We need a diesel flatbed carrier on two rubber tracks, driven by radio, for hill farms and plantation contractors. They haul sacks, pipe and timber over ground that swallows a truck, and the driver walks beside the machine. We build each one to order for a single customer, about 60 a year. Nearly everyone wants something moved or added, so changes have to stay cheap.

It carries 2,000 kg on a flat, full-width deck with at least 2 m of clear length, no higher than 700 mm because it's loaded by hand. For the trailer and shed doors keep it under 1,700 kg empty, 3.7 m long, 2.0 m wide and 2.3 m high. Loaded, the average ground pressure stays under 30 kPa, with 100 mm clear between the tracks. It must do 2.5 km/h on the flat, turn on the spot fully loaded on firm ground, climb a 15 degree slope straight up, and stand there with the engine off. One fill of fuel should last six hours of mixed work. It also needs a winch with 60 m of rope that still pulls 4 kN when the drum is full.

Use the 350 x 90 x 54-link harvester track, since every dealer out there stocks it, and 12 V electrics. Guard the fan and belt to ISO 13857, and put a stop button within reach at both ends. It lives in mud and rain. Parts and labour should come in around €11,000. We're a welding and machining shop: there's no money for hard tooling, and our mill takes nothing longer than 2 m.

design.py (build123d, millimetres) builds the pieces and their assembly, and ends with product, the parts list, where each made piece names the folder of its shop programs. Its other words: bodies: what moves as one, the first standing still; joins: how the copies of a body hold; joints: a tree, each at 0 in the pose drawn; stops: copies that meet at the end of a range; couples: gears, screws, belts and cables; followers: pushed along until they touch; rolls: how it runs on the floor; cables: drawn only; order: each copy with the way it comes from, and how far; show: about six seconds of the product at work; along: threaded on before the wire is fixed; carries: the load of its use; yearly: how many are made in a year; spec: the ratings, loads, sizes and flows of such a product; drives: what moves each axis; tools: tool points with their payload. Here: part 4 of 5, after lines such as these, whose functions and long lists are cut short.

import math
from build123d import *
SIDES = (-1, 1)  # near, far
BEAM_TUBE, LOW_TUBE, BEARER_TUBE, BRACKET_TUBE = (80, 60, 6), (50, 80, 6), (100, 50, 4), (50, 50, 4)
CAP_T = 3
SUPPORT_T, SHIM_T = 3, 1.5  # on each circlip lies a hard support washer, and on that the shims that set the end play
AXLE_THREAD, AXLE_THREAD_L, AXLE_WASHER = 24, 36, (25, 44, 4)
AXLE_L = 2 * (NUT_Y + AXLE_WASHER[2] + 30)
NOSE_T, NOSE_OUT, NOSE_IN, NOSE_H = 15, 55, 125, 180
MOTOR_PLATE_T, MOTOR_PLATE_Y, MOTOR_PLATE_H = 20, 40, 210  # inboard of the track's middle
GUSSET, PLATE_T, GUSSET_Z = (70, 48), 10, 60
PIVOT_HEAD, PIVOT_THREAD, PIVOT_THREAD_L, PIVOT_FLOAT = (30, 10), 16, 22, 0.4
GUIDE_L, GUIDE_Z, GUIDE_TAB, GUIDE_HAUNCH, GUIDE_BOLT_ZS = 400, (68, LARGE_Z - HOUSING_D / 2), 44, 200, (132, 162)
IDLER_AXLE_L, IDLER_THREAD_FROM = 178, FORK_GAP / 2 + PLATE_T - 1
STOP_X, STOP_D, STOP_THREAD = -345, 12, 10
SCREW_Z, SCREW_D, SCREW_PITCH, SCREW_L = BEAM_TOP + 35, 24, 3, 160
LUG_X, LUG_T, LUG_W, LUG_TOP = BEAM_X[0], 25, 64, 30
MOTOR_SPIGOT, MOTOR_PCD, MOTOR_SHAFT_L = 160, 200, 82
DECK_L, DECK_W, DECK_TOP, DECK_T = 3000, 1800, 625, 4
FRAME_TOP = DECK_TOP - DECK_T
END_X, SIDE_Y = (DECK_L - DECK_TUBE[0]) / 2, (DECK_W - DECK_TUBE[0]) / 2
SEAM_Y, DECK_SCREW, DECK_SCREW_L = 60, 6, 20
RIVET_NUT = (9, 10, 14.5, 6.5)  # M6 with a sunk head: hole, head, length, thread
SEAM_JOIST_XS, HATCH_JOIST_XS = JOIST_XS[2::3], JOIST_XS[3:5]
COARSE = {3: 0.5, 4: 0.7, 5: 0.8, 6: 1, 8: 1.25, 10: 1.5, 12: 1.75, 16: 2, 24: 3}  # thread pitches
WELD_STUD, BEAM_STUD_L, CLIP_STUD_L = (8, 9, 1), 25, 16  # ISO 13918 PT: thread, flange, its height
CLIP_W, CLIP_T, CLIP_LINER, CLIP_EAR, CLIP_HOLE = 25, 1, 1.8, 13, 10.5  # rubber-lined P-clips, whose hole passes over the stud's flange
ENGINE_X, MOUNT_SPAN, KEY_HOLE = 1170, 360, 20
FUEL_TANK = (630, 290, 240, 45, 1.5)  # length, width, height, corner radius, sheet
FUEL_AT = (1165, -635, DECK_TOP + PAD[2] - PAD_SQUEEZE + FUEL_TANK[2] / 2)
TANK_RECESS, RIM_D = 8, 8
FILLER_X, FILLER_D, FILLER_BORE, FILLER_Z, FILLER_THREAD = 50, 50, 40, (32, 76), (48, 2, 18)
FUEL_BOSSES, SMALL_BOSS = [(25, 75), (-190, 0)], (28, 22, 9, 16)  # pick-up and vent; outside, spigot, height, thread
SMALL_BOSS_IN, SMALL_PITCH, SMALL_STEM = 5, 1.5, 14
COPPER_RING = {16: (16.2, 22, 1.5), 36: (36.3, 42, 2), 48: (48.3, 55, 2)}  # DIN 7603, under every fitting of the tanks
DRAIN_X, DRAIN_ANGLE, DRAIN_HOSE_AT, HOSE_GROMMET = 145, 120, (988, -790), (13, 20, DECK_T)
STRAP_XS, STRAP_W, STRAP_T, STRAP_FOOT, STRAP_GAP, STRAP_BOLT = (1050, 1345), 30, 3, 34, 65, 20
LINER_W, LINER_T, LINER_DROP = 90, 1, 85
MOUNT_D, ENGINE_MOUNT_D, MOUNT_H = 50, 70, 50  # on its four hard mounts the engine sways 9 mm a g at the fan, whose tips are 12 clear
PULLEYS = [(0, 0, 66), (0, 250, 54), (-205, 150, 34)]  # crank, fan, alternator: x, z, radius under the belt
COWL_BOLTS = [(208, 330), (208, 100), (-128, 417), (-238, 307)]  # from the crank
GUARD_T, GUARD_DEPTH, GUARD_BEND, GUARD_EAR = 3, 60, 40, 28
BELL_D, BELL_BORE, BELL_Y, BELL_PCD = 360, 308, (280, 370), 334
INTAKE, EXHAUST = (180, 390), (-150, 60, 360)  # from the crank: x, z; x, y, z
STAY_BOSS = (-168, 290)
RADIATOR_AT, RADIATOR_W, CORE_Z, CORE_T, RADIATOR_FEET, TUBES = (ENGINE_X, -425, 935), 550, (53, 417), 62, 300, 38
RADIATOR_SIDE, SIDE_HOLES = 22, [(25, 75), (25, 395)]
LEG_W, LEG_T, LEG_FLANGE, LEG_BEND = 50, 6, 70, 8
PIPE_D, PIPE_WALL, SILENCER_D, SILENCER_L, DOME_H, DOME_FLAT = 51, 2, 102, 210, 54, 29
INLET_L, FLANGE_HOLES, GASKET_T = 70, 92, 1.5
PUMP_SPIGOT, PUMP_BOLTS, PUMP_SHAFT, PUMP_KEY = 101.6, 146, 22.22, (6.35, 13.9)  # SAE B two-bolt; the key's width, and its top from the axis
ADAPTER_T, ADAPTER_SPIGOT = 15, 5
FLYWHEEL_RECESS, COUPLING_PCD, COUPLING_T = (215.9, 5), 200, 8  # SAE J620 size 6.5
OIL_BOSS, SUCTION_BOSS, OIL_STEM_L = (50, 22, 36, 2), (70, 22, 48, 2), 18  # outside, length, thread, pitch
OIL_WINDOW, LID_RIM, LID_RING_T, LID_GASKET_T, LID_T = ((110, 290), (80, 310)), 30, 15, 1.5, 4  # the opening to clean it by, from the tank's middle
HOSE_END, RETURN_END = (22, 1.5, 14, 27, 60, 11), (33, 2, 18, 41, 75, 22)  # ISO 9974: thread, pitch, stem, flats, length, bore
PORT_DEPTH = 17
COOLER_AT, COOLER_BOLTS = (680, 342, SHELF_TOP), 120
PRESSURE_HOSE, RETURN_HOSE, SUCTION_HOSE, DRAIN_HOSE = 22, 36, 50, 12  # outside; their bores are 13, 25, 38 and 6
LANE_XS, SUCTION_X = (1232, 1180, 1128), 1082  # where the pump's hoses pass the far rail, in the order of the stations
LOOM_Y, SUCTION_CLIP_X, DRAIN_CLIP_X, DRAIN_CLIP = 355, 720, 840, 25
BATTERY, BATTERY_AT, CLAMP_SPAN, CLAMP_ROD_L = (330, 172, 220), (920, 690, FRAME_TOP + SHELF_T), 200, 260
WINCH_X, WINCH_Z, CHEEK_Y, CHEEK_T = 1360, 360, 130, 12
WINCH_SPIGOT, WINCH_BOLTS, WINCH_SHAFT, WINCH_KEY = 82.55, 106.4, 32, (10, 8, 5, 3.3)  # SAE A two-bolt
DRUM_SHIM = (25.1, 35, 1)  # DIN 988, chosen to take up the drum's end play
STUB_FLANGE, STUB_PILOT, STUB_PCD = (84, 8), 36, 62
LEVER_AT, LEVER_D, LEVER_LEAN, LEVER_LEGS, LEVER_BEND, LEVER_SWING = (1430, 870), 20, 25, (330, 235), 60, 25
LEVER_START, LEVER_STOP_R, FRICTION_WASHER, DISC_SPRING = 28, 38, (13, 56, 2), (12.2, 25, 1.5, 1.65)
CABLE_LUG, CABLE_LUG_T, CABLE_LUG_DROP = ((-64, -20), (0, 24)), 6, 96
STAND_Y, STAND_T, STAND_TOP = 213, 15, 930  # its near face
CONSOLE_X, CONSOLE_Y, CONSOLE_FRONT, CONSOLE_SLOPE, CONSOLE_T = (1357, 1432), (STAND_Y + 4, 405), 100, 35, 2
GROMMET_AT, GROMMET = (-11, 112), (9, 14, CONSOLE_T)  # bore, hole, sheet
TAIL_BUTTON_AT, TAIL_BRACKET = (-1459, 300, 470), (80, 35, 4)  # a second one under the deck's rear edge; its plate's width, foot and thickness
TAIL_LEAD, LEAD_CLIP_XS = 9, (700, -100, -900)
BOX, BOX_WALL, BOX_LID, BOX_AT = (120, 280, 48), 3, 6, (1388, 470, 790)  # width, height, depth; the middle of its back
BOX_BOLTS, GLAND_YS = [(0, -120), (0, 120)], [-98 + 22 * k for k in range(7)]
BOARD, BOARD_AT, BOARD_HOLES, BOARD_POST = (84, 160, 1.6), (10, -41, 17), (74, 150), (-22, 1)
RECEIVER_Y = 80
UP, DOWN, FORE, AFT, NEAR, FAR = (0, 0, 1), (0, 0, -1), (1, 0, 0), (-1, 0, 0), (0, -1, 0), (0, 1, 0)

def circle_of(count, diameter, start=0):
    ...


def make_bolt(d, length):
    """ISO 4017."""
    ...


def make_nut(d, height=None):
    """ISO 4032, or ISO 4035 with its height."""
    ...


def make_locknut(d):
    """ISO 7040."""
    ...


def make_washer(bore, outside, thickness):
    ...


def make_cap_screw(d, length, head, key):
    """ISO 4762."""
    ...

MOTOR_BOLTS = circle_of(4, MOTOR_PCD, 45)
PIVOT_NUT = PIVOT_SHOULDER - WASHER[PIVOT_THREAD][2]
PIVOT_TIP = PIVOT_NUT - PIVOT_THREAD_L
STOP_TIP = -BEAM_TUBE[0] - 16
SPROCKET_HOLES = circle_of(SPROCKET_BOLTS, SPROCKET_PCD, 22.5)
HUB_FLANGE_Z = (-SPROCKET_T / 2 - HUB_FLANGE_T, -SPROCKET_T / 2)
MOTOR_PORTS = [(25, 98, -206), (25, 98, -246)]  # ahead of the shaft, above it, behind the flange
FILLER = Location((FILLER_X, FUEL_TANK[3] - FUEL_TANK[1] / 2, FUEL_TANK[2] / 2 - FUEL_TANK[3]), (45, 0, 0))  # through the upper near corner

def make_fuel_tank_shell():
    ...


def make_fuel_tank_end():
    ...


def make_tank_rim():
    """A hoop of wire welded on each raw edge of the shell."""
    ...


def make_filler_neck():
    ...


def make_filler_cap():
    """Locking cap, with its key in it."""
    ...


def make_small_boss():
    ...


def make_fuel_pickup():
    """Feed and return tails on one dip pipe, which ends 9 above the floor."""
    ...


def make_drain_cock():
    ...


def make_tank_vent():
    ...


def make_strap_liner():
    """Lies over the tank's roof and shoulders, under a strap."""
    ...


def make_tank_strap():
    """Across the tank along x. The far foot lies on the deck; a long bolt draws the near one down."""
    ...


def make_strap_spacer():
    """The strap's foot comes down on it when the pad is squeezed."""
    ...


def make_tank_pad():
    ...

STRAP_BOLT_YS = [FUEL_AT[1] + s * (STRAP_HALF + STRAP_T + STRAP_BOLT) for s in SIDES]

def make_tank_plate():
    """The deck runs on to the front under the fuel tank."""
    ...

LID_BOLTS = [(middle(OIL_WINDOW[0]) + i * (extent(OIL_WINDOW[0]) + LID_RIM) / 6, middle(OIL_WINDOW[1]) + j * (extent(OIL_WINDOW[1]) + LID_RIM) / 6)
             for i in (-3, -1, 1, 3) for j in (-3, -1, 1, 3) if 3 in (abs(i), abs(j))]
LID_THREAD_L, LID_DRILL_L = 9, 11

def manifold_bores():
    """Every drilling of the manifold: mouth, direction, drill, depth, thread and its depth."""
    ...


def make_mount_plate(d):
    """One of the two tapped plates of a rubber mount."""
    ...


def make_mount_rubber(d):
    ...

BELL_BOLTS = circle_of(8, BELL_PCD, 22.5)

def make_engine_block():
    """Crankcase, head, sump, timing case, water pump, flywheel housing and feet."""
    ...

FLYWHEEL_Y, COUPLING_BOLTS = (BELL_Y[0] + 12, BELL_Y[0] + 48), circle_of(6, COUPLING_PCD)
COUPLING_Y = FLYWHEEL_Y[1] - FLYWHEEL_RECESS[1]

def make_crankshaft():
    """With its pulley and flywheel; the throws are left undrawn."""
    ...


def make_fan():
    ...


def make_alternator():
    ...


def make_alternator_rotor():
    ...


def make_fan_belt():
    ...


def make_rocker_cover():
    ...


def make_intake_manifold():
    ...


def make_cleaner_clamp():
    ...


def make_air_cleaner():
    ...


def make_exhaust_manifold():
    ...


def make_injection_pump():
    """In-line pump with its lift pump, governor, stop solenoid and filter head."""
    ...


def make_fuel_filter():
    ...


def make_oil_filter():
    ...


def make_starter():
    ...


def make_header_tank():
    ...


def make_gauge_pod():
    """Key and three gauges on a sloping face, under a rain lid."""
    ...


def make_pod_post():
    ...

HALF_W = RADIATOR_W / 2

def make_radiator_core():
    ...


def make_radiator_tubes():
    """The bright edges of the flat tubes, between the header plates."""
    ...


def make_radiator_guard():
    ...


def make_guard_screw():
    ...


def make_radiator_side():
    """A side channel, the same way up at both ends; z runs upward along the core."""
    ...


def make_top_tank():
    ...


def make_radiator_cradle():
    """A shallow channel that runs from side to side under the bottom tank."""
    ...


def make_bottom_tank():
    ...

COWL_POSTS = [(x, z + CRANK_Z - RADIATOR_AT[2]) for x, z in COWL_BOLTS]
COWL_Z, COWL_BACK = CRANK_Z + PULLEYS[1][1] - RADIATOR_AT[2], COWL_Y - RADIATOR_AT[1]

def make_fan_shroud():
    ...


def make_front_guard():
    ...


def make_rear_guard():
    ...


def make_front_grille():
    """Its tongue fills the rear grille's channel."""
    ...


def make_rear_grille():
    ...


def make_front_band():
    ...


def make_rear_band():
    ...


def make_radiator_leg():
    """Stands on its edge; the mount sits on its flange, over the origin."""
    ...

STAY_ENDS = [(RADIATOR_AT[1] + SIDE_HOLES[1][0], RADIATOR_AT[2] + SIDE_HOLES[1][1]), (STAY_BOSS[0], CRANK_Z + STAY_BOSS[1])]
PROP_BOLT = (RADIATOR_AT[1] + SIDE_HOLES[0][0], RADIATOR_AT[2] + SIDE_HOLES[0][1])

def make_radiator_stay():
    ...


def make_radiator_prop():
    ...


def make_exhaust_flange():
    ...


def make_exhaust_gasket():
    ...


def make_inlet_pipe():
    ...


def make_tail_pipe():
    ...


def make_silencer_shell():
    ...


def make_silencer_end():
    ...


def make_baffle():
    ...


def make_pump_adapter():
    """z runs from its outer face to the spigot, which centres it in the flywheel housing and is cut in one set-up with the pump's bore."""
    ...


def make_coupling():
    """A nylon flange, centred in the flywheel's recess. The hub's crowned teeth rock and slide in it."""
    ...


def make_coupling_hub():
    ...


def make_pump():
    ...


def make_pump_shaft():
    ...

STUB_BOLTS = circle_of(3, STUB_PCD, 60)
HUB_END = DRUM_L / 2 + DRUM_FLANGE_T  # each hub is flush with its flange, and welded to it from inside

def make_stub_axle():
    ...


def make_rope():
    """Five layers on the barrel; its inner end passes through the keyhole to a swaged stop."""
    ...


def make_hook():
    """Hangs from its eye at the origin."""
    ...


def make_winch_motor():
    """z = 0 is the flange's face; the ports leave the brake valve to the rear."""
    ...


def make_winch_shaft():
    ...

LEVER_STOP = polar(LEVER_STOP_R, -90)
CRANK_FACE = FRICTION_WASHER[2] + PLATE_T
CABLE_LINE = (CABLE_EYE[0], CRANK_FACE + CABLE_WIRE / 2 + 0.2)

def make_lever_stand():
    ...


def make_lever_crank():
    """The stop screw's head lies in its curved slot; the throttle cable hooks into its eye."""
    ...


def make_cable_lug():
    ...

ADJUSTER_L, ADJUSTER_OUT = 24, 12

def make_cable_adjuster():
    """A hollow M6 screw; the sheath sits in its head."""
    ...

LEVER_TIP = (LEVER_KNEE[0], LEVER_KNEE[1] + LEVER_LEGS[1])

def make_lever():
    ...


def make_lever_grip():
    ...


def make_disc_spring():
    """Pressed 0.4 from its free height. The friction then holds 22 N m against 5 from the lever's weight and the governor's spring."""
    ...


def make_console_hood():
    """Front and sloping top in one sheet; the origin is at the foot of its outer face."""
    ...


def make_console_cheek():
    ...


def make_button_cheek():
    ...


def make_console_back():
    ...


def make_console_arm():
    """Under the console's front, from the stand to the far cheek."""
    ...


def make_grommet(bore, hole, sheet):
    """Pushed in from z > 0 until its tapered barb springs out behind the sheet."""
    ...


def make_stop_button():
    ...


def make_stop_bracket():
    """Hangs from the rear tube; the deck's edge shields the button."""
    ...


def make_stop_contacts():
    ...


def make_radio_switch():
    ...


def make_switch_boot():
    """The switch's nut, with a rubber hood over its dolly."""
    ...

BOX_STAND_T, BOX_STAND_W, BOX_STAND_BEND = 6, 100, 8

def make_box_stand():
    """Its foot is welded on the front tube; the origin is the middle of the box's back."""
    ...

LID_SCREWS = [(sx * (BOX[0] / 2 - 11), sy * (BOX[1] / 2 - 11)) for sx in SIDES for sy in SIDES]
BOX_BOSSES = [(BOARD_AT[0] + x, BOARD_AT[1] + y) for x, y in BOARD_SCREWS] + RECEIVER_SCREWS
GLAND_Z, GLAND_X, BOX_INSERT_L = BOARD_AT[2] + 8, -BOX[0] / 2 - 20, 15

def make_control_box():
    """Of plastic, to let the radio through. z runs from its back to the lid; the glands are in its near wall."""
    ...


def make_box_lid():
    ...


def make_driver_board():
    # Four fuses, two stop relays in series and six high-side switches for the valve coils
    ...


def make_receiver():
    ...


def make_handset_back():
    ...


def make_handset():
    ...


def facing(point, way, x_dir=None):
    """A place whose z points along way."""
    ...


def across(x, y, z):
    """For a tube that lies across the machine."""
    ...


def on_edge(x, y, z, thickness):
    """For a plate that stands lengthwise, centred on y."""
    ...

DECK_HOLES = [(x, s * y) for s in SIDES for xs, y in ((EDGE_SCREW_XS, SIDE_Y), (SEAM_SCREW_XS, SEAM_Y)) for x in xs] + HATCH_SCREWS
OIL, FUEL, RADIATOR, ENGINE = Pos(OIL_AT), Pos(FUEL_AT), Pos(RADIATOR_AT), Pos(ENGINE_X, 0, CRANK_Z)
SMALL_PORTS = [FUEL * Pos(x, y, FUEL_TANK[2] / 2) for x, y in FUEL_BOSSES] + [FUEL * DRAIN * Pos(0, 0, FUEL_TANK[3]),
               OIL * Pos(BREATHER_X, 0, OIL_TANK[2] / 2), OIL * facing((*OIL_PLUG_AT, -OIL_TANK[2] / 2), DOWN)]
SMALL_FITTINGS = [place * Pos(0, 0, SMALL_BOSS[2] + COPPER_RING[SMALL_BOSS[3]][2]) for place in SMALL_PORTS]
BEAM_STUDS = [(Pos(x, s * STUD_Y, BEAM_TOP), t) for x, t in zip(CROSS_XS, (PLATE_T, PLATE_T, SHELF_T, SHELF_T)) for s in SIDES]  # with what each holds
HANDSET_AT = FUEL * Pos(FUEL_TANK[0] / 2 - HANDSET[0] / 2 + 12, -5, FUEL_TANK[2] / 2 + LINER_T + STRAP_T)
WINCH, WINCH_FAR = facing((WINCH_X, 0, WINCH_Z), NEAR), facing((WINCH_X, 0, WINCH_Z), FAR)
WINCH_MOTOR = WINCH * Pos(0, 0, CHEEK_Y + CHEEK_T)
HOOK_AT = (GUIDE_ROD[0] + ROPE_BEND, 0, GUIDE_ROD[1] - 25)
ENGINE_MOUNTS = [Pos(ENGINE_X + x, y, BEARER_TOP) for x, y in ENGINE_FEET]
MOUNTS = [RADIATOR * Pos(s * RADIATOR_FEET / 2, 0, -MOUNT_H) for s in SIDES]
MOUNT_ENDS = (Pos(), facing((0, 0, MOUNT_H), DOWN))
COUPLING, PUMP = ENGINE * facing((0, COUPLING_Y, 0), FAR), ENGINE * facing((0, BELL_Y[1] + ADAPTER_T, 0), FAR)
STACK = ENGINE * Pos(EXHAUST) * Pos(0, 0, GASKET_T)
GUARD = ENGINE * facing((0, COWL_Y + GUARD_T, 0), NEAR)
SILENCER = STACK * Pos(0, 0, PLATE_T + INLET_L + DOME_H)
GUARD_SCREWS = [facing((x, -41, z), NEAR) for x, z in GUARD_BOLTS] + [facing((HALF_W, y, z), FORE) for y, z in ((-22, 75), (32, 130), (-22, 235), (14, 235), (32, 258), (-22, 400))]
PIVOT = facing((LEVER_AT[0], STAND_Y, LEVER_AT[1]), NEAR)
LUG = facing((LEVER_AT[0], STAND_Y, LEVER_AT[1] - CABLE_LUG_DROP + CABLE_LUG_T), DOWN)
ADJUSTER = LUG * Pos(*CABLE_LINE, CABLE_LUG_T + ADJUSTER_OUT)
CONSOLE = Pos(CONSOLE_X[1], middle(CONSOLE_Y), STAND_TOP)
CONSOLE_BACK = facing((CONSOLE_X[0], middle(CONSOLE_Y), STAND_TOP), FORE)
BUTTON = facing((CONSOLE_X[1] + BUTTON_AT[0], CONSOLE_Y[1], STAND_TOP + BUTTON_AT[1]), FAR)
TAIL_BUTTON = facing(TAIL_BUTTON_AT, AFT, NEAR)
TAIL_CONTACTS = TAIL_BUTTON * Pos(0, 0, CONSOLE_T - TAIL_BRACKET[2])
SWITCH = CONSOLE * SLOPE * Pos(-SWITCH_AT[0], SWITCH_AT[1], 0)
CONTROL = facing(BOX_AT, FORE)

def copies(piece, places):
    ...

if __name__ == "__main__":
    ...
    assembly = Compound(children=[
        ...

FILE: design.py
        WINCH_FAR * Pos(0, 0, CHEEK_Y + CHEEK_T) * make_stub_axle(),  # Stub axle-1
        *copies(make_bolt(8, 20), [WINCH_FAR * Pos(x, y, CHEEK_Y + CHEEK_T + STUB_FLANGE[1]) for x, y in STUB_BOLTS]),  # Stub bolt
        WINCH_MOTOR * make_winch_motor(),  # Winch motor-1
        WINCH_MOTOR * make_winch_shaft(),  # Winch shaft-1
        WINCH_FAR * Pos(0, 0, HUB_END) * make_washer(*DRUM_SHIM),  # Drum shim-1
        *copies(make_bolt(12, 25), [WINCH_MOTOR * Pos(x, y, 14) for x, y in circle_of(2, WINCH_BOLTS)]),  # Winch bolt
        WINCH * make_rope(),  # Rope-1
        Pos(HOOK_AT) * make_hook(),  # Hook-1
        # engine and pump
        *copies(make_mount_rubber(ENGINE_MOUNT_D), ENGINE_MOUNTS),  # Engine mount rubber
        *copies(make_mount_plate(ENGINE_MOUNT_D), [mount * end for mount in ENGINE_MOUNTS for end in MOUNT_ENDS]),  # Engine mount plate
        *copies(make_cap_screw(10, 16, 16, 8), [mount * facing((0, 0, -BEARER_TUBE[2]), DOWN) for mount in ENGINE_MOUNTS]),  # Bearer bolt
        *copies(make_bolt(10, 20), [mount * Pos(0, 0, MOUNT_H + PLATE_T) for mount in ENGINE_MOUNTS]),  # Foot bolt
        ENGINE * make_engine_block(),  # Engine block-1
        ENGINE * make_crankshaft(),  # Crankshaft-1
        ENGINE * make_rocker_cover(),  # Rocker cover-1
        ENGINE * make_intake_manifold(),  # Intake manifold-1
        ENGINE * Pos(INTAKE[0], 0, INTAKE[1] + 48) * make_cleaner_clamp(),  # Cleaner clamp-1
        ENGINE * Pos(INTAKE[0], 0, INTAKE[1] + 74) * make_air_cleaner(),  # Air cleaner-1
        ENGINE * make_exhaust_manifold(),  # Exhaust manifold-1
        ENGINE * make_injection_pump(),  # Injection pump-1
        ENGINE * Pos(244, 80, 185) * make_fuel_filter(),  # Fuel filter-1
        ENGINE * Pos(223, 0, -5) * make_oil_filter(),  # Oil filter-1
        ENGINE * make_starter(),  # Starter-1
        ENGINE * make_alternator(),  # Alternator-1
        ENGINE * Pos(PULLEYS[2][0], 0, PULLEYS[2][1]) * make_alternator_rotor(),  # Alternator rotor-1
        ENGINE * Pos(PULLEYS[1][0], 0, PULLEYS[1][1]) * make_fan(),  # Fan-1
        ENGINE * make_fan_belt(),  # Fan belt-1
        ENGINE * Pos(-180, 256, 0) * make_header_tank(),  # Header tank-1
        ENGINE * make_pod_post(),  # Pod post-1
        ENGINE * make_gauge_pod(),  # Gauge pod-1
        COUPLING * make_coupling(),  # Coupling-1
        COUPLING * Pos(0, 0, COUPLING_T) * make_coupling_hub(),  # Coupling hub-1
        *copies(make_bolt(8, 20), [COUPLING * Pos(x, y, COUPLING_T) for x, y in COUPLING_BOLTS]),  # Coupling bolt
        PUMP * facing((0, 0, 0), DOWN) * make_pump_adapter(),  # Pump adapter-1
        *copies(make_bolt(10, 35), [PUMP * Pos(x, y, 0) for x, y in BELL_BOLTS]),  # Adapter bolt
        PUMP * make_pump(),  # Pump-1
        PUMP * make_pump_shaft(),  # Pump shaft-1
        *copies(make_bolt(12, 30), [PUMP * Pos(x, y, 14) for x, y in circle_of(2, PUMP_BOLTS)]),  # Pump bolt
        # exhaust
        STACK * Pos(0, 0, -GASKET_T) * make_exhaust_gasket(),  # Exhaust gasket-1
        STACK * make_exhaust_flange(),  # Exhaust flange-1
        *copies(make_bolt(10, 25), [STACK * Pos(0, s * FLANGE_HOLES / 2, PLATE_T) for s in SIDES]),  # Exhaust bolt
        STACK * Pos(0, 0, PLATE_T) * make_inlet_pipe(),  # Inlet pipe-1
        *copies(make_silencer_end(), [SILENCER * Pos(0, 0, -DOME_H), SILENCER * facing((0, 0, SILENCER_L + DOME_H), DOWN)]),  # Silencer end
        SILENCER * make_silencer_shell(),  # Silencer shell-1
        *copies(make_baffle(), [SILENCER * Pos(0, 0, z) for z in (6, SILENCER_L - 6 - PIPE_WALL)]),  # Baffle
        SILENCER * Pos(0, 0, SILENCER_L + DOME_H) * make_tail_pipe(),  # Tail pipe-1
        # radiator
        *copies(make_radiator_leg(), MOUNTS),  # Radiator leg
        *copies(make_mount_rubber(MOUNT_D), MOUNTS),  # Mount rubber
        *copies(make_mount_plate(MOUNT_D), [mount * end for mount in MOUNTS for end in MOUNT_ENDS]),  # Mount plate
        *copies(make_bolt(10, 16), [mount * facing((0, 0, -LEG_T), DOWN) for mount in MOUNTS]),  # Leg bolt
        RADIATOR * make_radiator_core(),  # Radiator core-1
        RADIATOR * make_radiator_tubes(),  # Radiator tubes-1
        RADIATOR * make_top_tank(),  # Top tank-1
        RADIATOR * make_bottom_tank(),  # Bottom tank-1
        RADIATOR * make_radiator_cradle(),  # Radiator cradle-1
        *copies(make_radiator_side(), [RADIATOR * Pos(s * (HALF_W - RADIATOR_SIDE / 2), 0, 0) for s in SIDES]),  # Radiator side
        RADIATOR * make_radiator_guard(),  # Radiator guard-1
        *copies(make_guard_screw(), [RADIATOR * place for place in GUARD_SCREWS]),  # Guard screw
        RADIATOR * make_fan_shroud(),  # Fan shroud-1
        GUARD * make_front_guard(),  # Front guard-1
        GUARD * make_rear_guard(),  # Rear guard-1
        GUARD * make_front_band(),  # Front band-1
        GUARD * make_rear_band(),  # Rear band-1
        GUARD * Pos(0, 0, -GUARD_DEPTH - GUARD_T) * make_front_grille(),  # Front grille-1
        GUARD * Pos(0, 0, -GUARD_DEPTH - GUARD_T) * make_rear_grille(),  # Rear grille-1
        *copies(make_bolt(6, 12), [GUARD * facing((x, z, 0), DOWN) for x, z in COWL_BOLTS]),  # Cowl bolt
        facing((ENGINE_X + HALF_W, *PROP_BOLT), FORE) * make_radiator_prop(),  # Radiator prop-1
        facing((ENGINE_X + HALF_W, *STAY_ENDS[0]), FORE, (0, *[b - a for a, b in zip(*STAY_ENDS)])) * make_radiator_stay(),  # Radiator stay-1
        *copies(make_bolt(8, 16), [facing((ENGINE_X + HALF_W + t, *at), FORE) for at, t in zip((PROP_BOLT, *STAY_ENDS), (LEG_T, CAP_T, CAP_T))]),  # Stay bolt
        # fuel tank
        Pos(0, 0, FRAME_TOP) * make_tank_plate(),  # Tank plate-1
        Pos(*DRAIN_HOSE_AT, FRAME_TOP) * make_grommet(*HOSE_GROMMET),  # Hose grommet-1
        *copies(make_tank_pad(), [Pos(x, FUEL_AT[1], DECK_TOP) for x in STRAP_XS]),  # Tank pad
        FUEL * make_fuel_tank_shell(),  # Fuel tank shell-1
        *copies(make_fuel_tank_end(), [FUEL * facing((end * (FUEL_TANK[0] / 2 - TANK_RECESS), 0, 0), (-end, 0, 0)) for end in SIDES]),  # Fuel tank end
        *copies(make_tank_rim(), [FUEL * facing((end * (FUEL_TANK[0] + RIM_D) / 2, 0, 0), FORE) for end in SIDES]),  # Tank rim
        FUEL * FILLER * make_filler_neck(),  # Filler neck-1
        FUEL * FILLER * make_filler_cap(),  # Filler cap-1
        *copies(make_small_boss(), SMALL_PORTS),  # Small boss
        *copies(make_washer(*COPPER_RING[SMALL_BOSS[3]]), [boss * Pos(0, 0, SMALL_BOSS[2]) for boss in SMALL_PORTS]),  # Small ring
        SMALL_FITTINGS[0] * make_fuel_pickup(),  # Fuel pickup-1
        SMALL_FITTINGS[1] * make_tank_vent(),  # Tank vent-1
        SMALL_FITTINGS[2] * make_drain_cock(),  # Drain cock-1
        *copies(make_strap_liner(), [Pos(x, *FUEL_AT[1:]) for x in STRAP_XS]),  # Strap liner
        *copies(make_tank_strap(), [across(x, FUEL_AT[1], DECK_TOP) for x in STRAP_XS]),  # Tank strap
        *copies(make_strap_spacer(), [Pos(x, STRAP_BOLT_YS[0], DECK_TOP) for x in STRAP_XS]),  # Strap spacer
        *copies(make_bolt(8, 90), [Pos(x, STRAP_BOLT_YS[0], DECK_TOP + STRAP_GAP + STRAP_T) for x in STRAP_XS]),  # Strap bolt
        *copies(make_bolt(8, 20), [Pos(x, STRAP_BOLT_YS[1], DECK_TOP + STRAP_T) for x in STRAP_XS]),  # Anchor bolt
        *copies(make_locknut(8), [facing((x, y, FRAME_TOP), DOWN) for x in STRAP_XS for y in STRAP_BOLT_YS]),  # Strap nut
        HANDSET_AT * make_handset_back(),  # Handset back-1
        HANDSET_AT * make_handset(),  # Handset-1
        # hand lever and controls
        PIVOT * Pos(0, 0, -STAND_T) * make_lever_stand(),  # Lever stand-1
        PIVOT * make_washer(*FRICTION_WASHER),  # Friction washer-1
        PIVOT * Pos(0, 0, FRICTION_WASHER[2]) * make_lever_crank(),  # Lever crank-1
        PIVOT * Pos(0, 0, CRANK_FACE + LEVER_D / 2) * make_lever(),  # Lever-1
        PIVOT * facing((*LEVER_TIP, CRANK_FACE + LEVER_D / 2), FAR) * make_lever_grip(),  # Lever grip-1
        PIVOT * Pos(0, 0, CRANK_FACE) * make_disc_spring(),  # Disc spring-1
        PIVOT * Pos(0, 0, CRANK_FACE + DISC_SPRING[3]) * make_bolt(12, 45),  # Lever bolt-1
        PIVOT * facing((0, 0, -STAND_T), DOWN) * make_locknut(12),  # Lever nut-1
        PIVOT * Pos(*LEVER_STOP, 0) * make_cap_screw(8, 12, 13, 6),  # Lever stop-1
        LUG * make_cable_lug(),  # Cable lug-1
        ADJUSTER * make_cable_adjuster(),  # Cable adjuster-1
        ADJUSTER * Pos(0, 0, -ADJUSTER_OUT) * make_nut(6, 3.2),  # Adjuster nut-1
        facing((CONSOLE_X[1] - PLATE_T, STAND_Y + STAND_T, STAND_TOP), FORE) * make_console_arm(),  # Console arm-1
        CONSOLE * make_console_hood(),  # Console hood-1
        on_edge(CONSOLE_X[1], CONSOLE_Y[0] + CONSOLE_T / 2, STAND_TOP, CONSOLE_T) * make_console_cheek(),  # Console cheek-1
        on_edge(CONSOLE_X[1], CONSOLE_Y[1] - CONSOLE_T / 2, STAND_TOP, CONSOLE_T) * make_button_cheek(),  # Button cheek-1
        CONSOLE_BACK * make_console_back(),  # Console back-1
        CONSOLE_BACK * facing((*GROMMET_AT, CONSOLE_T), DOWN) * make_grommet(*GROMMET),  # Grommet-1
        TAIL_BUTTON * Pos(0, 0, -TAIL_BRACKET[2]) * make_stop_bracket(),  # Stop bracket-1
        *copies(make_stop_button(), [BUTTON, TAIL_BUTTON]),  # Stop button
        *copies(make_stop_contacts(), [BUTTON, TAIL_CONTACTS]),  # Stop contacts
        SWITCH * make_radio_switch(),  # Radio switch-1
        SWITCH * make_switch_boot(),  # Switch boot-1
        Pos(BOX_AT) * make_box_stand(),  # Box stand-1
        CONTROL * make_control_box(),  # Control box-1
        *copies(make_bolt(6, 20), [CONTROL * facing((x, y, -BOX_STAND_T), DOWN) for x, y in BOX_BOLTS]),  # Box bolt
        CONTROL * Pos(BOARD_AT) * make_driver_board(),  # Driver board-1
        CONTROL * Pos(0, RECEIVER_Y, BOARD_AT[2]) * make_receiver(),  # Receiver-1
        *copies(make_cap_screw(3, 8, 5.5, 2.5), [CONTROL * Pos(x, y, BOARD_AT[2] + BOARD[2]) for x, y in BOX_BOSSES]),  # Board screw
        CONTROL * Pos(0, 0, BOX[2]) * make_box_lid(),  # Box lid-1
        *copies(make_cap_screw(4, 16, 7, 3), [CONTROL * Pos(x, y, BOX[2] + BOX_LID) for x, y in LID_SCREWS]),  # Lid screw
    ])


# ---------------------------------------------------------------- the product

S235, S355, C45, TEMPERED, SHEET = "mild steel S235", "structural steel S355", "steel C45", "alloy steel 42CrMo4", "steel DC01"
BLACK, STOVE = "black paint", "black heat-resistant paint for 600 C"
NAMES = ("near", "far")


def made(name, material=S235, finish=BLACK, threads=()):
    return {name: {"folder": name.lower().replace(" ", "_"), "material": material, "finish": finish, **({"threads": list(threads)} if threads else {})}}


def bought(name, what, finish=None, material=None, grams=None, threads=()):
    given = {"bought": what, "finish": finish, "material": material, "grams": grams, "threads": list(threads)}
    return {name: {key: value for key, value in given.items() if value}}


def thread(d, start, end, male=False, pitch=None):
    return {"male": male, "d": d, "pitch": pitch or COARSE[d], "from": list(start), "to": list(end)}


def tapped(d, points, z0, z1):
    return [thread(d, (x, y, z0), (x, y, z1)) for x, y in points]


def one(name, k):
    """The copy of a piece, counted from 0."""
    return f"{name}-{k + 1}"


def some(name, count, group=0):
    """The copies of a piece that belong to one group of count."""
    return [one(name, group * count + k) for k in range(count)]


def pairs(first, others, how="weld"):
    return [[first, other, how] for other in others]


def put(names, way=None, travel=None, path=None):
    names = [names] if isinstance(names, str) else list(names)
    if path:
        return {"put": names, "path": path}
    return {"put": names, "from": list(way), "travel": travel} if way else {"put": names}


def hinge(name, at, on="frame", axis=FAR, **more):
    return {"name": name, "type": "hinge", "on": on, "moves": name, "at": list(at), "axis": list(axis), **more}


def weld_stud(name, length, grams):
    d = WELD_STUD[0]
    return bought(name, f"weld stud M{d} x {length}, ISO 13918 PT, steel 4.8, copper plated", "copper plated steel", S235, grams, [thread(d, (0, 0, 2), (0, 0, length), True)])


def p_clip(name, d, grams):
    return bought(name, f"rubber-lined hose clip DIN 3016, {d} x {CLIP_W}", "zinc steel", "steel", grams)


def copper_ring(name, d, grams):
    _, outside, thickness = COPPER_RING[d]
    return bought(name, f"flat sealing ring DIN 7603 {d} x {outside} x {thickness}, copper, for M{d}", "copper", "copper", grams)


def stem(d, pitch, length):
    return [thread(d, (0, 0, 0), (0, 0, -length), True, pitch)]


def axle_threads(length, start):
    return [thread(AXLE_THREAD, (0, 0, s * start), (0, 0, s * length / 2), True) for s in SIDES]

def motor_ports(hand):
    return [thread(HOSE_END[0], (hand * x, y, z), (hand * x, y - PORT_DEPTH, z), pitch=HOSE_END[1]) for x, y, z in MOTOR_PORTS]


TRAVEL_MOTOR = "orbital hydraulic motor 1000 cm3, 1870 N m at 14 MPa and 2140 at 16, splined shaft, with spring brake and counterbalance valve"
ROLLER_TAPER, IDLER_TAPER = (f"taper roller bearing {size}, packed with EP2 grease" for size in ("32206, 30 x 62 x 21.25", "30307, 35 x 80 x 22.75"))
SHIM_PACK = "steel, DIN 988; under the second cup a pack of 0.1 to 2.4 in steps of 0.05, chosen at assembly for 0.05 to 0.10 of end play"
pieces = {
    **made("Track beam", S355), **made("Cross beam", S355), **made("Lower rail", S355), **made("Post", S355), **made("Main rail", S355), **made("Rail tie", S355),
    **made("Brace", S355), **made("Rail cap"), **made("Tube cap"), **made("Lower cap"),
    **made("Side tube"), **made("End tube"), **made("Rear tube", S355), **made("Joist", S355), **made("Seam joist", S355), **made("Hatch joist", S355), **made("Stringer"), **made("Bearer"),
    **made("Winch post"), **made("Winch strut"), **made("Winch sill"), **made("Deck plate"), **made("Far deck plate"), **made("Hatch"), **bought("Deck screw", f"ISO7380 M6x{DECK_SCREW_L}"),
    **bought("Rivet nut", "blind rivet nut M6, reduced head, sheet 0.5-3, steel", "zinc steel", S235, 4, tapped(DECK_SCREW, [(0, 0)], -RIVET_NUT[2], RIVET_NUT[3] - RIVET_NUT[2])),
    **made("Nose plate", S355), **made("Motor plate", S355, threads=tapped(16, MOTOR_BOLTS, 0, MOTOR_PLATE_T)), **made("Gusset", S355), **made("Bogie hanger", S355),
    **made("Screw lug", S355, threads=tapped(SCREW_D, [(0, 0)], 0, LUG_T)), **made("Guide lug", S355, threads=tapped(12, [(0, z) for z in GUIDE_BOLT_ZS], 0, NOSE_T)),
    **made("Guide bar", S355), **bought("Guide bolt", "ISO4017 M12x25"),
    **made("Roller housing", S355), **made("Roller axle", TEMPERED, "blackened steel", axle_threads(AXLE_L, AXLE_L / 2 - AXLE_THREAD_L)),
    **bought("Roller inner ring", ROLLER_TAPER, "steel", "bearing steel 100Cr6", 190), **bought("Roller outer ring", ROLLER_TAPER, "steel", "bearing steel 100Cr6", 95),
    **bought("Roller circlip", "bore circlip DIN 472 62 x 2, groove 65 x 2.15", "blackened spring steel", "spring steel", 12),
    **bought("Roller seal", "rotary shaft seal 45 x 62 x 7, triple lip for mud, nbr", "black rubber", "rubber", 24),
    **made("Large wheel", "ductile iron"), **made("Small wheel", "ductile iron"), **bought("Axle washer", "ISO7089 M24", "blackened steel"), **bought("Axle nut", "ISO7040 M24", "blackened steel"),
    **made("Rocker", S355), **made("Pivot boss", S355), **bought("Pivot bush", "wrapped composite bush 20 x 23 x 25", "tin-plated steel", "mild steel strip with sintered bronze and PTFE lining", 19),
    **made("Pivot pin", C45, "zinc steel", [thread(PIVOT_THREAD, (0, 0, PIVOT_NUT), (0, 0, PIVOT_TIP), True)]), **bought("Pivot washer", "ISO7089 M16"), **bought("Pivot nut", "ISO7040 M16"),
    **made("Idler", "ductile iron"), **made("Idler axle", C45, "blackened steel", axle_threads(IDLER_AXLE_L, IDLER_THREAD_FROM)),
    **bought("Idler inner ring", IDLER_TAPER, "steel", "bearing steel 100Cr6", 340), **bought("Idler outer ring", IDLER_TAPER, "steel", "bearing steel 100Cr6", 180),
    **bought("Idler circlip", "bore circlip DIN 472 80 x 2.5, groove 83.5 x 2.65", "blackened spring steel", "spring steel", 22),
    **bought("Idler seal", "rotary shaft seal 45 x 80 x 8, triple lip for mud, nbr", "black rubber", "rubber", 50),
    **made("Seal sleeve", C45, "blackened steel"), **made("Fork plate", S355), **made("Yoke", S355), **made("Slide", S355),
    **bought("Stop bolt", "shoulder screw 12 x 80, M10, ISO 7379, 12.9", "blackened steel", TEMPERED, 95, [thread(STOP_THREAD, (0, 0, -BEAM_TUBE[0]), (0, 0, STOP_TIP), True)]),
    **bought("Stop nut", "ISO7040 M10"), **bought("Tension screw", f"ISO4017 M24x{SCREW_L}"), **bought("Tension locknut", "ISO4035 M24"),
    **bought("Near motor", TRAVEL_MOTOR, BLACK, "cast iron", 33000, motor_ports(1)), **bought("Far motor", TRAVEL_MOTOR, BLACK, "cast iron", 33000, motor_ports(-1)),
    **bought("Motor elbow", "swept 90 degree hose end DN13 with swivel nut, adapter M22x1.5 and captive nitrile seal, ISO 9974-2", "zinc steel", "steel", 230, stem(*HOSE_END[:3])),
    **bought("Motor shaft", TRAVEL_MOTOR, "steel", TEMPERED, 4800, tapped(16, [(0, 0)], MOTOR_PLATE_T + MOTOR_SHAFT_L - 36, MOTOR_PLATE_T + MOTOR_SHAFT_L)),
    **bought("Motor bolt", "ISO4017 M16x40"), **made("Sprocket hub", TEMPERED, threads=tapped(12, SPROCKET_HOLES, *HUB_FLANGE_Z)), **made("End washer", S355),
    **bought("End bolt", "ISO4017 M16x40", "blackened steel"), **made("Sprocket", TEMPERED), **bought("Sprocket bolt", "ISO4017 M12x40", "blackened steel"),
    **bought("Track", "endless rubber track 350 x 90 x 54 links, steel cord and cores", "#38393b rubber", "rubber NR", 100000),
}
ENGINE_SET = "diesel engine, four cylinders, water-cooled, 33 kW at 2000 rpm, 12 V starter and 55 A alternator, with its gauge pod"
RADIATOR_SET, HANDSET_SET = "radiator 550 x 470 with cap, grille and cowl", "radio handset, 8 two-step keys and stop, 433 MHz"
VALVE_SET, MOUNT_SET = "proportional solenoid valve 4/3 open centre, ISO 4401-05, 12 V 2.5 A, 60 l/min", "bonded rubber mount, 50 across and 50 high, tapped M10 at both ends"
ENGINE_MOUNT_SET = "bonded rubber engine mount, 70 across and 50 high, 70 Shore A, tapped M10 at both ends"
PUMP_SET = "triple gear pump 25 + 25 + 8 cm3, 20 MPa, SAE B"
COUPLING_SET = "flexible flywheel coupling SAE 6.5, nylon flange and toothed hub for an SAE B shaft 22.22 with key 6.35, 240 N m"
WINCH_SET = "orbital hydraulic motor 315 cm3, 450 N m at 11 MPa, SAE A, with spring brake and brake valve"
BUTTON_SET, BOX_SET = "latching mushroom stop button for a 22 mm hole, 2 NC, 10 A, sealed to IP67", "polycarbonate enclosure 280 x 120 x 54, IP66, with brass inserts, lid gasket and seven cable glands"
FUSE_SET = "battery terminal clamp with isolator and fuses of 300, 30 and 15 A"
SWITCH_SET = "toggle switch 12 V 10 A for a 12 mm hole, with rubber boot"
ALLOY, IRON, ZINC, BLUE = "aluminium A380", "cast iron", "zinc steel", "#1f6fc4 paint"
OIL_STEM, SMALL_THREAD = stem(*OIL_BOSS[2:], OIL_STEM_L), stem(SMALL_BOSS[3], SMALL_PITCH, SMALL_STEM)
pieces.update({
    **made("Oil tank shell"), **made("Oil tank front"), **made("Oil tank rear"), **made("Oil tank foot"), **made("Oil baffle", finish="steel"),
    **made("Lid ring", threads=tapped(6, LID_BOLTS, LID_RING_T - LID_THREAD_L, LID_RING_T)), **made("Lid gasket", "rubber NBR", "black rubber"), **made("Oil tank lid"), **bought("Lid bolt", "ISO4017 M6x12"),
    **made("Oil boss", threads=[thread(OIL_BOSS[2], (0, 0, 0), (0, 0, -OIL_BOSS[1]), pitch=OIL_BOSS[3])]),
    **made("Suction boss", threads=[thread(SUCTION_BOSS[2], (0, 0, 0), (0, 0, -SUCTION_BOSS[1]), pitch=SUCTION_BOSS[3])]),
    **copper_ring("Small ring", SMALL_BOSS[3], 2.3), **copper_ring("Oil ring", OIL_BOSS[2], 6), **copper_ring("Suction ring", SUCTION_BOSS[2], 10),
    **bought("Suction strainer", "suction strainer 150 um, 130 l/min, with hose tail 38, M48x2", ZINC, ZINC, 700, stem(*SUCTION_BOSS[2:], OIL_STEM_L)),
    **bought("Return filter", "tank-top return filter 30 um, 150 l/min, with bypass, flange gasket and hose tail 25", BLACK, ALLOY, 1300),
    **bought("Filter bolt", "ISO4017 M8x25"), **bought("Filter nut", "ISO7040 M8"),
    **bought("Drain fitting", "twin hose adapter for case drains, M36x2", ZINC, ZINC, 260, OIL_STEM), **bought("Oil plug", "magnetic drain plug M16x1.5", ZINC, ZINC, 50, SMALL_THREAD),
    **bought("Oil filler", "filler plug with dipstick, M36x2", "aluminium", ALLOY, 120, OIL_STEM),
    **bought("Breather", "tank breather 10 um, M16x1.5", ZINC, ZINC, 90, SMALL_THREAD),
    **made("Shelf"), **weld_stud("Beam stud", BEAM_STUD_L, 8), **bought("Beam washer", "ISO7089 M8"), **bought("Beam nut", "ISO7040 M8"), **bought("Shelf bolt", "ISO4017 M10x25"),
    **made("Manifold", "aluminium 6061-T6", "aluminium", [thread(screw, mouth, Vector(mouth) + Vector(way) * depth, pitch=screw - d) for mouth, way, d, _, screw, depth in manifold_bores() if screw]),
    **bought("Gallery plug", "screw plug M22x1.5 with captive nitrile seal, ISO 9974-4", ZINC, ZINC, 55, stem(*HOSE_END[:3])),
    **bought("Relief valve", "sandwich relief valve, ISO 4401-05, with its O-rings, set to 16 MPa", BLUE, IRON, 2800),
    **bought("Winch relief", "sandwich relief valve, ISO 4401-05, with its O-rings, set to 11 MPa", BLUE, IRON, 2800),
    **bought("Valve body", VALVE_SET, BLUE, IRON, 3400), **bought("Valve coil", VALVE_SET, "black plastic", "steel", 900), **bought("Valve screw", "ISO4762 M6x110"),
    **bought("Hose end", "hydraulic hose end DN13 with adapter M22x1.5 and captive nitrile seal, ISO 9974-2, 275 bar", ZINC, ZINC, 190, stem(*HOSE_END[:3])),
    **bought("Return end", "hydraulic hose end DN25 with adapter M33x2 and captive nitrile seal, ISO 9974-2", ZINC, ZINC, 450, stem(*RETURN_END[:3])),
    **bought("Oil cooler", "air-oil cooler 130 l/min with bypass, thermostat and guarded fan 12 V 60 W", "aluminium", ALLOY, 5500, tapped(10, [(s * COOLER_BOLTS / 2, 0) for s in SIDES], 0, 23)),
    **weld_stud("Clip stud", CLIP_STUD_L, 5.2), **p_clip("Hose clip", PRESSURE_HOSE, 28), **p_clip("Suction clip", SUCTION_HOSE, 52), **p_clip("Drain clip", DRAIN_CLIP, 30), **p_clip("Lead clip", TAIL_LEAD, 17),
    **bought("Clip washer", "ISO7089 M8"), **bought("Clip nut", "ISO7040 M8"),
    **bought("Battery", "starter battery 12 V 100 Ah", "#55585c plastic", "PP", 24000), **made("Battery clamp"),
    **bought("Fuse block", FUSE_SET, "red plastic", "PA6", 310), **bought("Fuse clamp", FUSE_SET, "tin-plated brass", "brass", 70),
    **bought("Earth clamp", "battery terminal clamp", "tin-plated brass", "brass", 90),
    **made("Battery tray"), **made("Battery frame"), **bought("Battery rod", f"ROD M8x{CLAMP_ROD_L}"), **bought("Battery nut", "ISO7040 M8"),

    **made("Motor cheek", threads=tapped(12, circle_of(2, WINCH_BOLTS), 0, CHEEK_T)), **made("Stub cheek", threads=tapped(8, STUB_BOLTS, 0, CHEEK_T)),
    **made("Guide rod", finish="grey paint"), **made("Drum barrel"), **made("Drum flange"), **made("Drive hub", S355), **made("Bearing hub", S355), **made("Stub axle", C45, "blackened steel"),
    **bought("Drum inner ring", "ball bearing 6205-2RS, 25 x 52 x 15", "steel", "bearing steel 100Cr6", 40), **bought("Drum outer ring", "ball bearing 6205-2RS, 25 x 52 x 15", "steel", "bearing steel 100Cr6", 90),
    **bought("Stub bolt", "ISO4017 M8x20"), **bought("Winch motor", WINCH_SET, BLUE, IRON, 8500), **bought("Winch shaft", WINCH_SET, "steel", TEMPERED, 1400),
    **bought("Drum shim", "shim ring 25 x 35 x 1, steel, DIN 988", "steel", "steel", 3.7),
    **bought("Winch bolt", "ISO4017 M12x25"), **bought("Rope", "wire rope 8 mm, 70 m, galvanised, with a swaged end stop", "#9c9892 steel", "steel", 16700), **bought("Hook", "eye hook 1 t", "grey steel", "steel", 350),

    **bought("Mount rubber", MOUNT_SET, "black rubber", "rubber, 55 shore a", 95), **bought("Mount plate", MOUNT_SET, ZINC, ZINC, 50, tapped(10, [(0, 0)], 0, 14)),
    **bought("Engine mount rubber", ENGINE_MOUNT_SET, "black rubber", "rubber, 70 shore a", 200), **bought("Engine mount plate", ENGINE_MOUNT_SET, ZINC, ZINC, 85, tapped(10, [(0, 0)], 0, 14)),
    **bought("Bearer bolt", "ISO4762 M10x16"), **bought("Foot bolt", "ISO4017 M10x20"),
    **bought("Engine block", ENGINE_SET, "#33353a paint", IRON, 135000, [thread(10, (x, BELL_Y[1], z), (x, BELL_Y[1] - 24, z)) for x, z in BELL_BOLTS] + [thread(8, (HALF_W, *STAY_BOSS), (HALF_W - 20, *STAY_BOSS))]),
    **bought("Crankshaft", ENGINE_SET, "blackened steel", "steel", 44000, [thread(8, (x, COUPLING_Y, z), (x, COUPLING_Y - 18, z)) for x, z in COUPLING_BOLTS]),
    **bought("Rocker cover", ENGINE_SET, "#a9a79d paint", ALLOY, 3500), **bought("Intake manifold", ENGINE_SET, "#8d8a84 paint", ALLOY, 2800),
    **bought("Cleaner clamp", ENGINE_SET, "#c3bf6a zinc steel", "steel", 120), **bought("Air cleaner", ENGINE_SET, BLACK, "steel", 2400),
    **bought("Exhaust manifold", ENGINE_SET, "#4a4038 paint", IRON, 5200, tapped(10, [(EXHAUST[0], EXHAUST[1] + s * FLANGE_HOLES / 2) for s in SIDES], EXHAUST[2] - 16, EXHAUST[2])),
    **bought("Injection pump", ENGINE_SET, "aluminium", ALLOY, 8500), **bought("Fuel filter", ENGINE_SET, "#2a9be0 paint", "steel", 350), **bought("Oil filter", ENGINE_SET, BLUE, "steel", 700),
    **bought("Starter", ENGINE_SET, BLACK, "steel", 6500), **bought("Alternator", ENGINE_SET, "aluminium", ALLOY, 3700), **bought("Alternator rotor", ENGINE_SET, "steel", "steel", 900),
    **bought("Fan", ENGINE_SET, "black plastic", "PA6", 1500), **bought("Fan belt", ENGINE_SET, "black rubber", "rubber", 120), **bought("Header tank", ENGINE_SET, "#b4b6e0 paint", "steel", 2200),
    **bought("Pod post", ENGINE_SET, "#c9b292 zinc steel", "steel", 700), **bought("Gauge pod", ENGINE_SET, "#8f979c paint", "steel", 2200),
    **bought("Coupling", COUPLING_SET, "black plastic", "PA6 GF30", 480), **bought("Coupling hub", COUPLING_SET, "grey steel", "steel", 980), **bought("Coupling bolt", "ISO4017 M8x20"),
    **made("Pump adapter", threads=tapped(12, circle_of(2, PUMP_BOLTS), 0, ADAPTER_T + ADAPTER_SPIGOT)), **bought("Adapter bolt", "ISO4017 M10x35"),
    **bought("Pump", PUMP_SET, "#33353a paint", IRON, 18000), **bought("Pump shaft", PUMP_SET, "steel", "steel", 2200), **bought("Pump bolt", "ISO4017 M12x30"),

    **bought("Exhaust gasket", "two-bolt exhaust gasket, graphite on steel, 1.5 thick", "grey steel", "steel", 30),
    **made("Exhaust flange", finish=STOVE), **bought("Exhaust bolt", "ISO4017 M10x25"), **made("Inlet pipe", finish=STOVE), **made("Silencer end", SHEET, STOVE),
    **made("Silencer shell", finish=STOVE), **made("Baffle", finish=STOVE), **made("Tail pipe", finish=STOVE),
    **made("Radiator leg"), **bought("Leg bolt", "ISO4017 M10x16"), **bought("Radiator core", RADIATOR_SET, "#23243a paint", ALLOY, 4200),
    **bought("Radiator tubes", RADIATOR_SET, "#8e8ea6 paint", ALLOY, 900), **bought("Top tank", RADIATOR_SET, "#c9cacf paint", ALLOY, 1100),
    **bought("Bottom tank", RADIATOR_SET, "#c9cacf paint", ALLOY, 1000, [thread(10, (s * RADIATOR_FEET / 2, 0, 0), (s * RADIATOR_FEET / 2, 0, -12), True) for s in SIDES]),
    **bought("Radiator side", RADIATOR_SET, "#3c3e44 paint", "steel", 800, [thread(8, (-RADIATOR_SIDE / 2, y, z), (RADIATOR_SIDE / 2, y, z)) for y, z in SIDE_HOLES]),
    **bought("Radiator guard", RADIATOR_SET, BLACK, "steel", 600), **bought("Radiator cradle", RADIATOR_SET, BLACK, "steel", 600), **bought("Guard screw", RADIATOR_SET, ZINC, ZINC, 8),
    **bought("Fan shroud", RADIATOR_SET, BLACK, "steel", 1700, [thread(6, (x, COWL_BACK, z), (x, COWL_BACK - 14, z)) for x, z in COWL_POSTS]),
    **made("Front guard"), **made("Rear guard"), **made("Front band"), **made("Rear band"), **made("Front grille"), **made("Rear grille"), **bought("Cowl bolt", "ISO4017 M6x12"),
    **made("Radiator prop"), **made("Radiator stay", finish="#d2bf8f zinc steel"), **bought("Stay bolt", "ISO4017 M8x16"),

    **made("Tank plate"), **bought("Tank pad", "self-adhesive strip of closed-cell nitrile foam, 40 x 8", "black rubber", "NBR foam", 12),
    **made("Fuel tank shell", SHEET), **made("Fuel tank end", SHEET), **made("Tank rim"),
    **made("Filler neck", threads=[thread(FILLER_THREAD[0], (0, 0, FILLER_Z[1]), (0, 0, FILLER_Z[1] - FILLER_THREAD[2]), True, FILLER_THREAD[1])]),
    **bought("Filler cap", "locking fuel cap M48x2 with gasket and key", "#2c2c30 plastic", "PA6", 180, [thread(FILLER_THREAD[0], (0, 0, FILLER_Z[1]), (0, 0, FILLER_Z[1] - 16), pitch=FILLER_THREAD[1])]),
    **made("Small boss", threads=[thread(SMALL_BOSS[3], (0, 0, SMALL_BOSS[2]), (0, 0, -SMALL_BOSS_IN), pitch=SMALL_PITCH)]),
    **bought("Fuel pickup", "fuel pick-up with return, M16x1.5", ZINC, ZINC, 160, SMALL_THREAD), **bought("Tank vent", "tank vent valve M16x1.5", "blackened steel", "steel", 50, SMALL_THREAD),
    **bought("Hose grommet", "push-in rubber grommet 13 x 20 x 4", "black rubber", "rubber", 2),
    **bought("Drain cock", "fuel drain cock M16x1.5 with hose tail", "blackened steel", "steel", 70, SMALL_THREAD),
    **bought("Strap liner", f"strip of nitrile rubber sheet, {LINER_W} x {LINER_T}", "black rubber", "rubber", 48),
    **made("Tank strap"), **made("Strap spacer"), **bought("Strap bolt", "ISO4017 M8x90"), **bought("Anchor bolt", "ISO4017 M8x20"), **bought("Strap nut", "ISO7040 M8"),
    **bought("Handset back", HANDSET_SET, "#8c8888 plastic", "PA6", 160), **bought("Handset", HANDSET_SET, "#f58a4b plastic", "PA6", 150),

    **made("Lever stand", S355, threads=tapped(8, [LEVER_STOP], 0, STAND_T)), **bought("Friction washer", "friction washer 13 x 56 x 2", "#4a3b2c plastic", "phenolic laminate", 6),
    **made("Lever crank"), **made("Lever", S355), **bought("Lever grip", "push-on lever grip for a 20 mm tube", "#a5503f rubber", "rubber", 70),
    **bought("Disc spring", "conical spring washer 25 x 12.2 x 1.5, 2930 N at 0.4 mm", "phosphated, dark grey", "spring steel 51CrV4", 4.4),
    **bought("Lever bolt", "ISO4017 M12x45"), **bought("Lever nut", "ISO7040 M12"), **bought("Lever stop", "ISO4762 M8x12"),
    **made("Cable lug", threads=tapped(6, [CABLE_LINE], 0, CABLE_LUG_T)), **bought("Cable adjuster", "Bowden cable adjuster M6", ZINC, ZINC, 6, stem(6, COARSE[6], ADJUSTER_L)),
    **bought("Adjuster nut", "ISO4035 M6"), **made("Console arm"), **made("Stop bracket"),
    **made("Console hood"), **made("Console cheek"), **made("Button cheek"), **made("Console back"), **bought("Grommet", "push-in rubber grommet 9 x 14 x 2", "black rubber", "rubber", 1),
    **bought("Stop button", BUTTON_SET, "red plastic", "PA6", 28, [thread(22, (0, 0, 0), (0, 0, -13), True, 1.5)]),
    **bought("Stop contacts", BUTTON_SET, "grey plastic", "PA6", 32, [thread(22, (0, 0, -CONSOLE_T), (0, 0, -13.5), pitch=1.5)]),
    **bought("Radio switch", SWITCH_SET, "black plastic", "PA6", 25, [thread(12, (0, 0, 0), (0, 0, 6), True, 0.75)]),
    **bought("Switch boot", SWITCH_SET, "black plastic", "PA6", 4, [thread(12, (0, 0, 0), (0, 0, 6.5), pitch=0.75)]),
    **made("Box stand"), **bought("Control box", BOX_SET, "black plastic", "PC", 380,
             tapped(4, LID_SCREWS, BOX[2] - 14, BOX[2]) + tapped(3, BOX_BOSSES, BOARD_AT[2] - 9, BOARD_AT[2]) + tapped(6, BOX_BOLTS, 0, BOX_INSERT_L)),
    **bought("Box lid", BOX_SET, "black plastic", "PC", 230), **bought("Box bolt", "ISO4017 M6x20"), **bought("Lid screw", "ISO4762 M4x16"), **bought("Board screw", "ISO4762 M3x8"),
    **made("Driver board", "FR4", "green"), **bought("Receiver", "radio receiver 433 MHz 12 V, six ramped PWM outputs, two watchdog contacts and two relay monitor inputs", "#f58a4b plastic", "ABS", 180),

    **bought("Roller support washer", f"support washer S 50 x 62 x {SUPPORT_T}, hardened spring steel, DIN 988", "steel", "spring steel", 24),
    **bought("Idler support washer", f"support washer S 63 x 80 x {SUPPORT_T}, hardened spring steel, DIN 988", "steel", "spring steel", 44),
    **bought("Roller shim", f"shim ring 50 x 62 x {SHIM_T}, {SHIM_PACK}", "steel", "steel", 12), **bought("Idler shim", f"shim ring 63 x 80 x {SHIM_T}, {SHIM_PACK}", "steel", "steel", 22),
})
bodies = {"frame": []}
joins, joints, couples, followers, stops, drives, order, cables = [], [], [], [], [], [], [], []

# Each track frame is MAG welded, laid on its side and bored on the mill. The two are then joined to the chassis and deck frame in a jig, and all is painted.
JOISTS, END_TUBES, BAY_JOIST = some("Joist", 3) + some("Seam joist", 2) + some("Hatch joist", 2), ["Rear tube-1", "End tube-1"], "Joist-3"
for k in range(2):
    beam, nose = one("Track beam", k), one("Nose plate", k)
    housings = [*some("Roller housing", 4, k), one("Roller housing", 12 + k)]
    joins += pairs(beam, [nose, one("Gusset", k), one("Screw lug", k), *housings, *some("Bogie hanger", 2, k), *some("Guide lug", 2, k), *some("Cross beam", 4)])
    joins += pairs(nose, [one("Motor plate", k), one("Gusset", k), *some("Gusset", 2, k + 1)]) + pairs(one("Motor plate", k), some("Gusset", 2, k + 1))
    order += [{"group": f"{NAMES[k]} track frame", "steps": [
        put(beam), put(housings[:4] + some("Bogie hanger", 2, k) + some("Guide lug", 2, k), DOWN, 100), put([housings[4], one("Screw lug", k)], UP, 100),
        put(nose, FORE, 50), put(one("Gusset", k), UP, 80), put(one("Motor plate", k), FORE, 50), put(some("Gusset", 2, k + 1), (0, -SIDES[k], 0), 100)]}]
    joins += pairs(one("Lower rail", k), [*some("Cross beam", 4), *some("Post", 3, k), one("Lower cap", k), "Rail tie-4", one("Screw lug", k), nose])
    joins += pairs(one("Main rail", k), [*some("Post", 3, k), *some("Rail tie", 3), *some("Rail cap", 2, k), *JOISTS, *END_TUBES])
    joins += pairs(one("Brace", k), ["Rail tie-3", "Rail tie-4"]) + pairs(one("Side tube", k), JOISTS + END_TUBES)
    joins += pairs(END_TUBES[k], some("Tube cap", 2, k)) + pairs(one("Bearer", k), [BAY_JOIST, "End tube-1"]) + pairs(one("Winch post", k), ["Rail tie-1", "Winch sill-1"])
    joins += pairs(one("Winch strut", k), [one("Winch post", k), "Cross beam-4"])
joins += pairs("Stringer-1", [BAY_JOIST, "End tube-1"]) + pairs("Rail tie-1", ["End tube-1"])
order += [
    put("@near track frame"), put(some("Cross beam", 4), FAR, 100), put("@far track frame", FAR, 300), put(some("Lower rail", 2), UP, 100), put(some("Post", 6), UP, 100),
    put("Rail tie-4", DOWN, 100), put(some("Main rail", 2), UP, 100), put(some("Rail tie", 3), UP, 100), put(some("Brace", 2), DOWN, 400),
    put(some("Rail cap", 4)[::2] + some("Lower cap", 2), AFT, 30), put(some("Rail cap", 4)[1::2], FORE, 30),
    put(some("Winch post", 2), DOWN, 50), put("Winch sill-1", FORE, 80), put(some("Winch strut", 2), DOWN, 150),
    put(END_TUBES + JOISTS, UP, 80), put(some("Side tube", 2) + ["Stringer-1"], UP, 80),
    put(some("Tube cap", 4)[::2], NEAR, 30), put(some("Tube cap", 4)[1::2], FAR, 30), put(some("Bearer", 2), UP, 80)]

# Smaller plates on the chassis
joins += pairs("Tank plate-1", ["Side tube-1", "End tube-1", "Stringer-1", "Radiator prop-1", *some("Radiator leg", 2)])
joins += pairs("Battery tray-1", ["Battery frame-1", BAY_JOIST, "Side tube-2"]) + pairs("Bearer-2", ["Lever stand-1"]) + pairs("End tube-1", ["Box stand-1"]) + pairs("Console cheek-1", ["Lever stand-1"])
joins += pairs("Rear tube-1", ["Stop bracket-1"])
joins += pairs("Lever stand-1", ["Cable lug-1", "Console arm-1"]) + pairs("Console arm-1", ["Console hood-1", "Button cheek-1"])
joins += pairs("Console cheek-1", ["Console hood-1", "Console back-1"]) + pairs("Button cheek-1", ["Console hood-1", "Console back-1"])
for cheek_copy in ("Motor cheek-1", "Stub cheek-1"):
    joins += pairs(cheek_copy, ["Winch sill-1", "Rail tie-2", "Guide rod-1"])
order += [{"group": "winch frame", "steps": [put("Guide rod-1"), put("Motor cheek-1", NEAR, 30), put("Stub cheek-1", FAR, 30)]}, put("@winch frame", path=[[-300, 0, 0], [0, 0, -520]]),
          put(["Tank plate-1", "Battery tray-1"], UP, 30), put([*some("Radiator leg", 2), "Battery frame-1", "Radiator prop-1", "Lever stand-1", "Box stand-1"], UP, 30),
          put("Cable lug-1", NEAR, 30), put("Console arm-1", FORE, 30), put("Stop bracket-1", DOWN, 30),
          {"group": "console", "steps": [put("Console hood-1"), put("Console back-1", AFT, 30), put("Console cheek-1", NEAR, 30), put("Button cheek-1", FAR, 30)]}, put("@console", UP, 30)]

# Studs, welded on before painting, and the rivet nuts for the deck plates, set after it
joins += [[one("Cross beam", n // 2), one("Beam stud", n), "weld"] for n in range(len(BEAM_STUDS))]
joins += [[host, one("Clip stud", n), "weld"] for n, host in enumerate([*["Main rail-2"] * len(LANE_XS), "Rail tie-2", "Main rail-2", "Shelf-1", "Shelf-1", *["Main rail-2"] * len(LEAD_CLIP_XS)])]
for n, (x, y) in enumerate(DECK_HOLES):
    joist = dict(zip(SEAM_JOIST_XS + HATCH_JOIST_XS, JOISTS[3:])).get(x)
    tube = "Rear tube-1" if x == -END_X else one("Side tube", y > 0) if abs(y) == SIDE_Y else joist
    joins += [[tube, one("Rivet nut", n), "crimp"]]
order += [put(some("Beam stud", len(BEAM_STUDS)), UP, 30), put([one("Clip stud", n) for n in (0, 1, 2, 4, 7, 8, 9)], NEAR, 30), put("Clip stud-4", DOWN, 30), put(some("Rivet nut", len(DECK_HOLES)), UP, 20)]
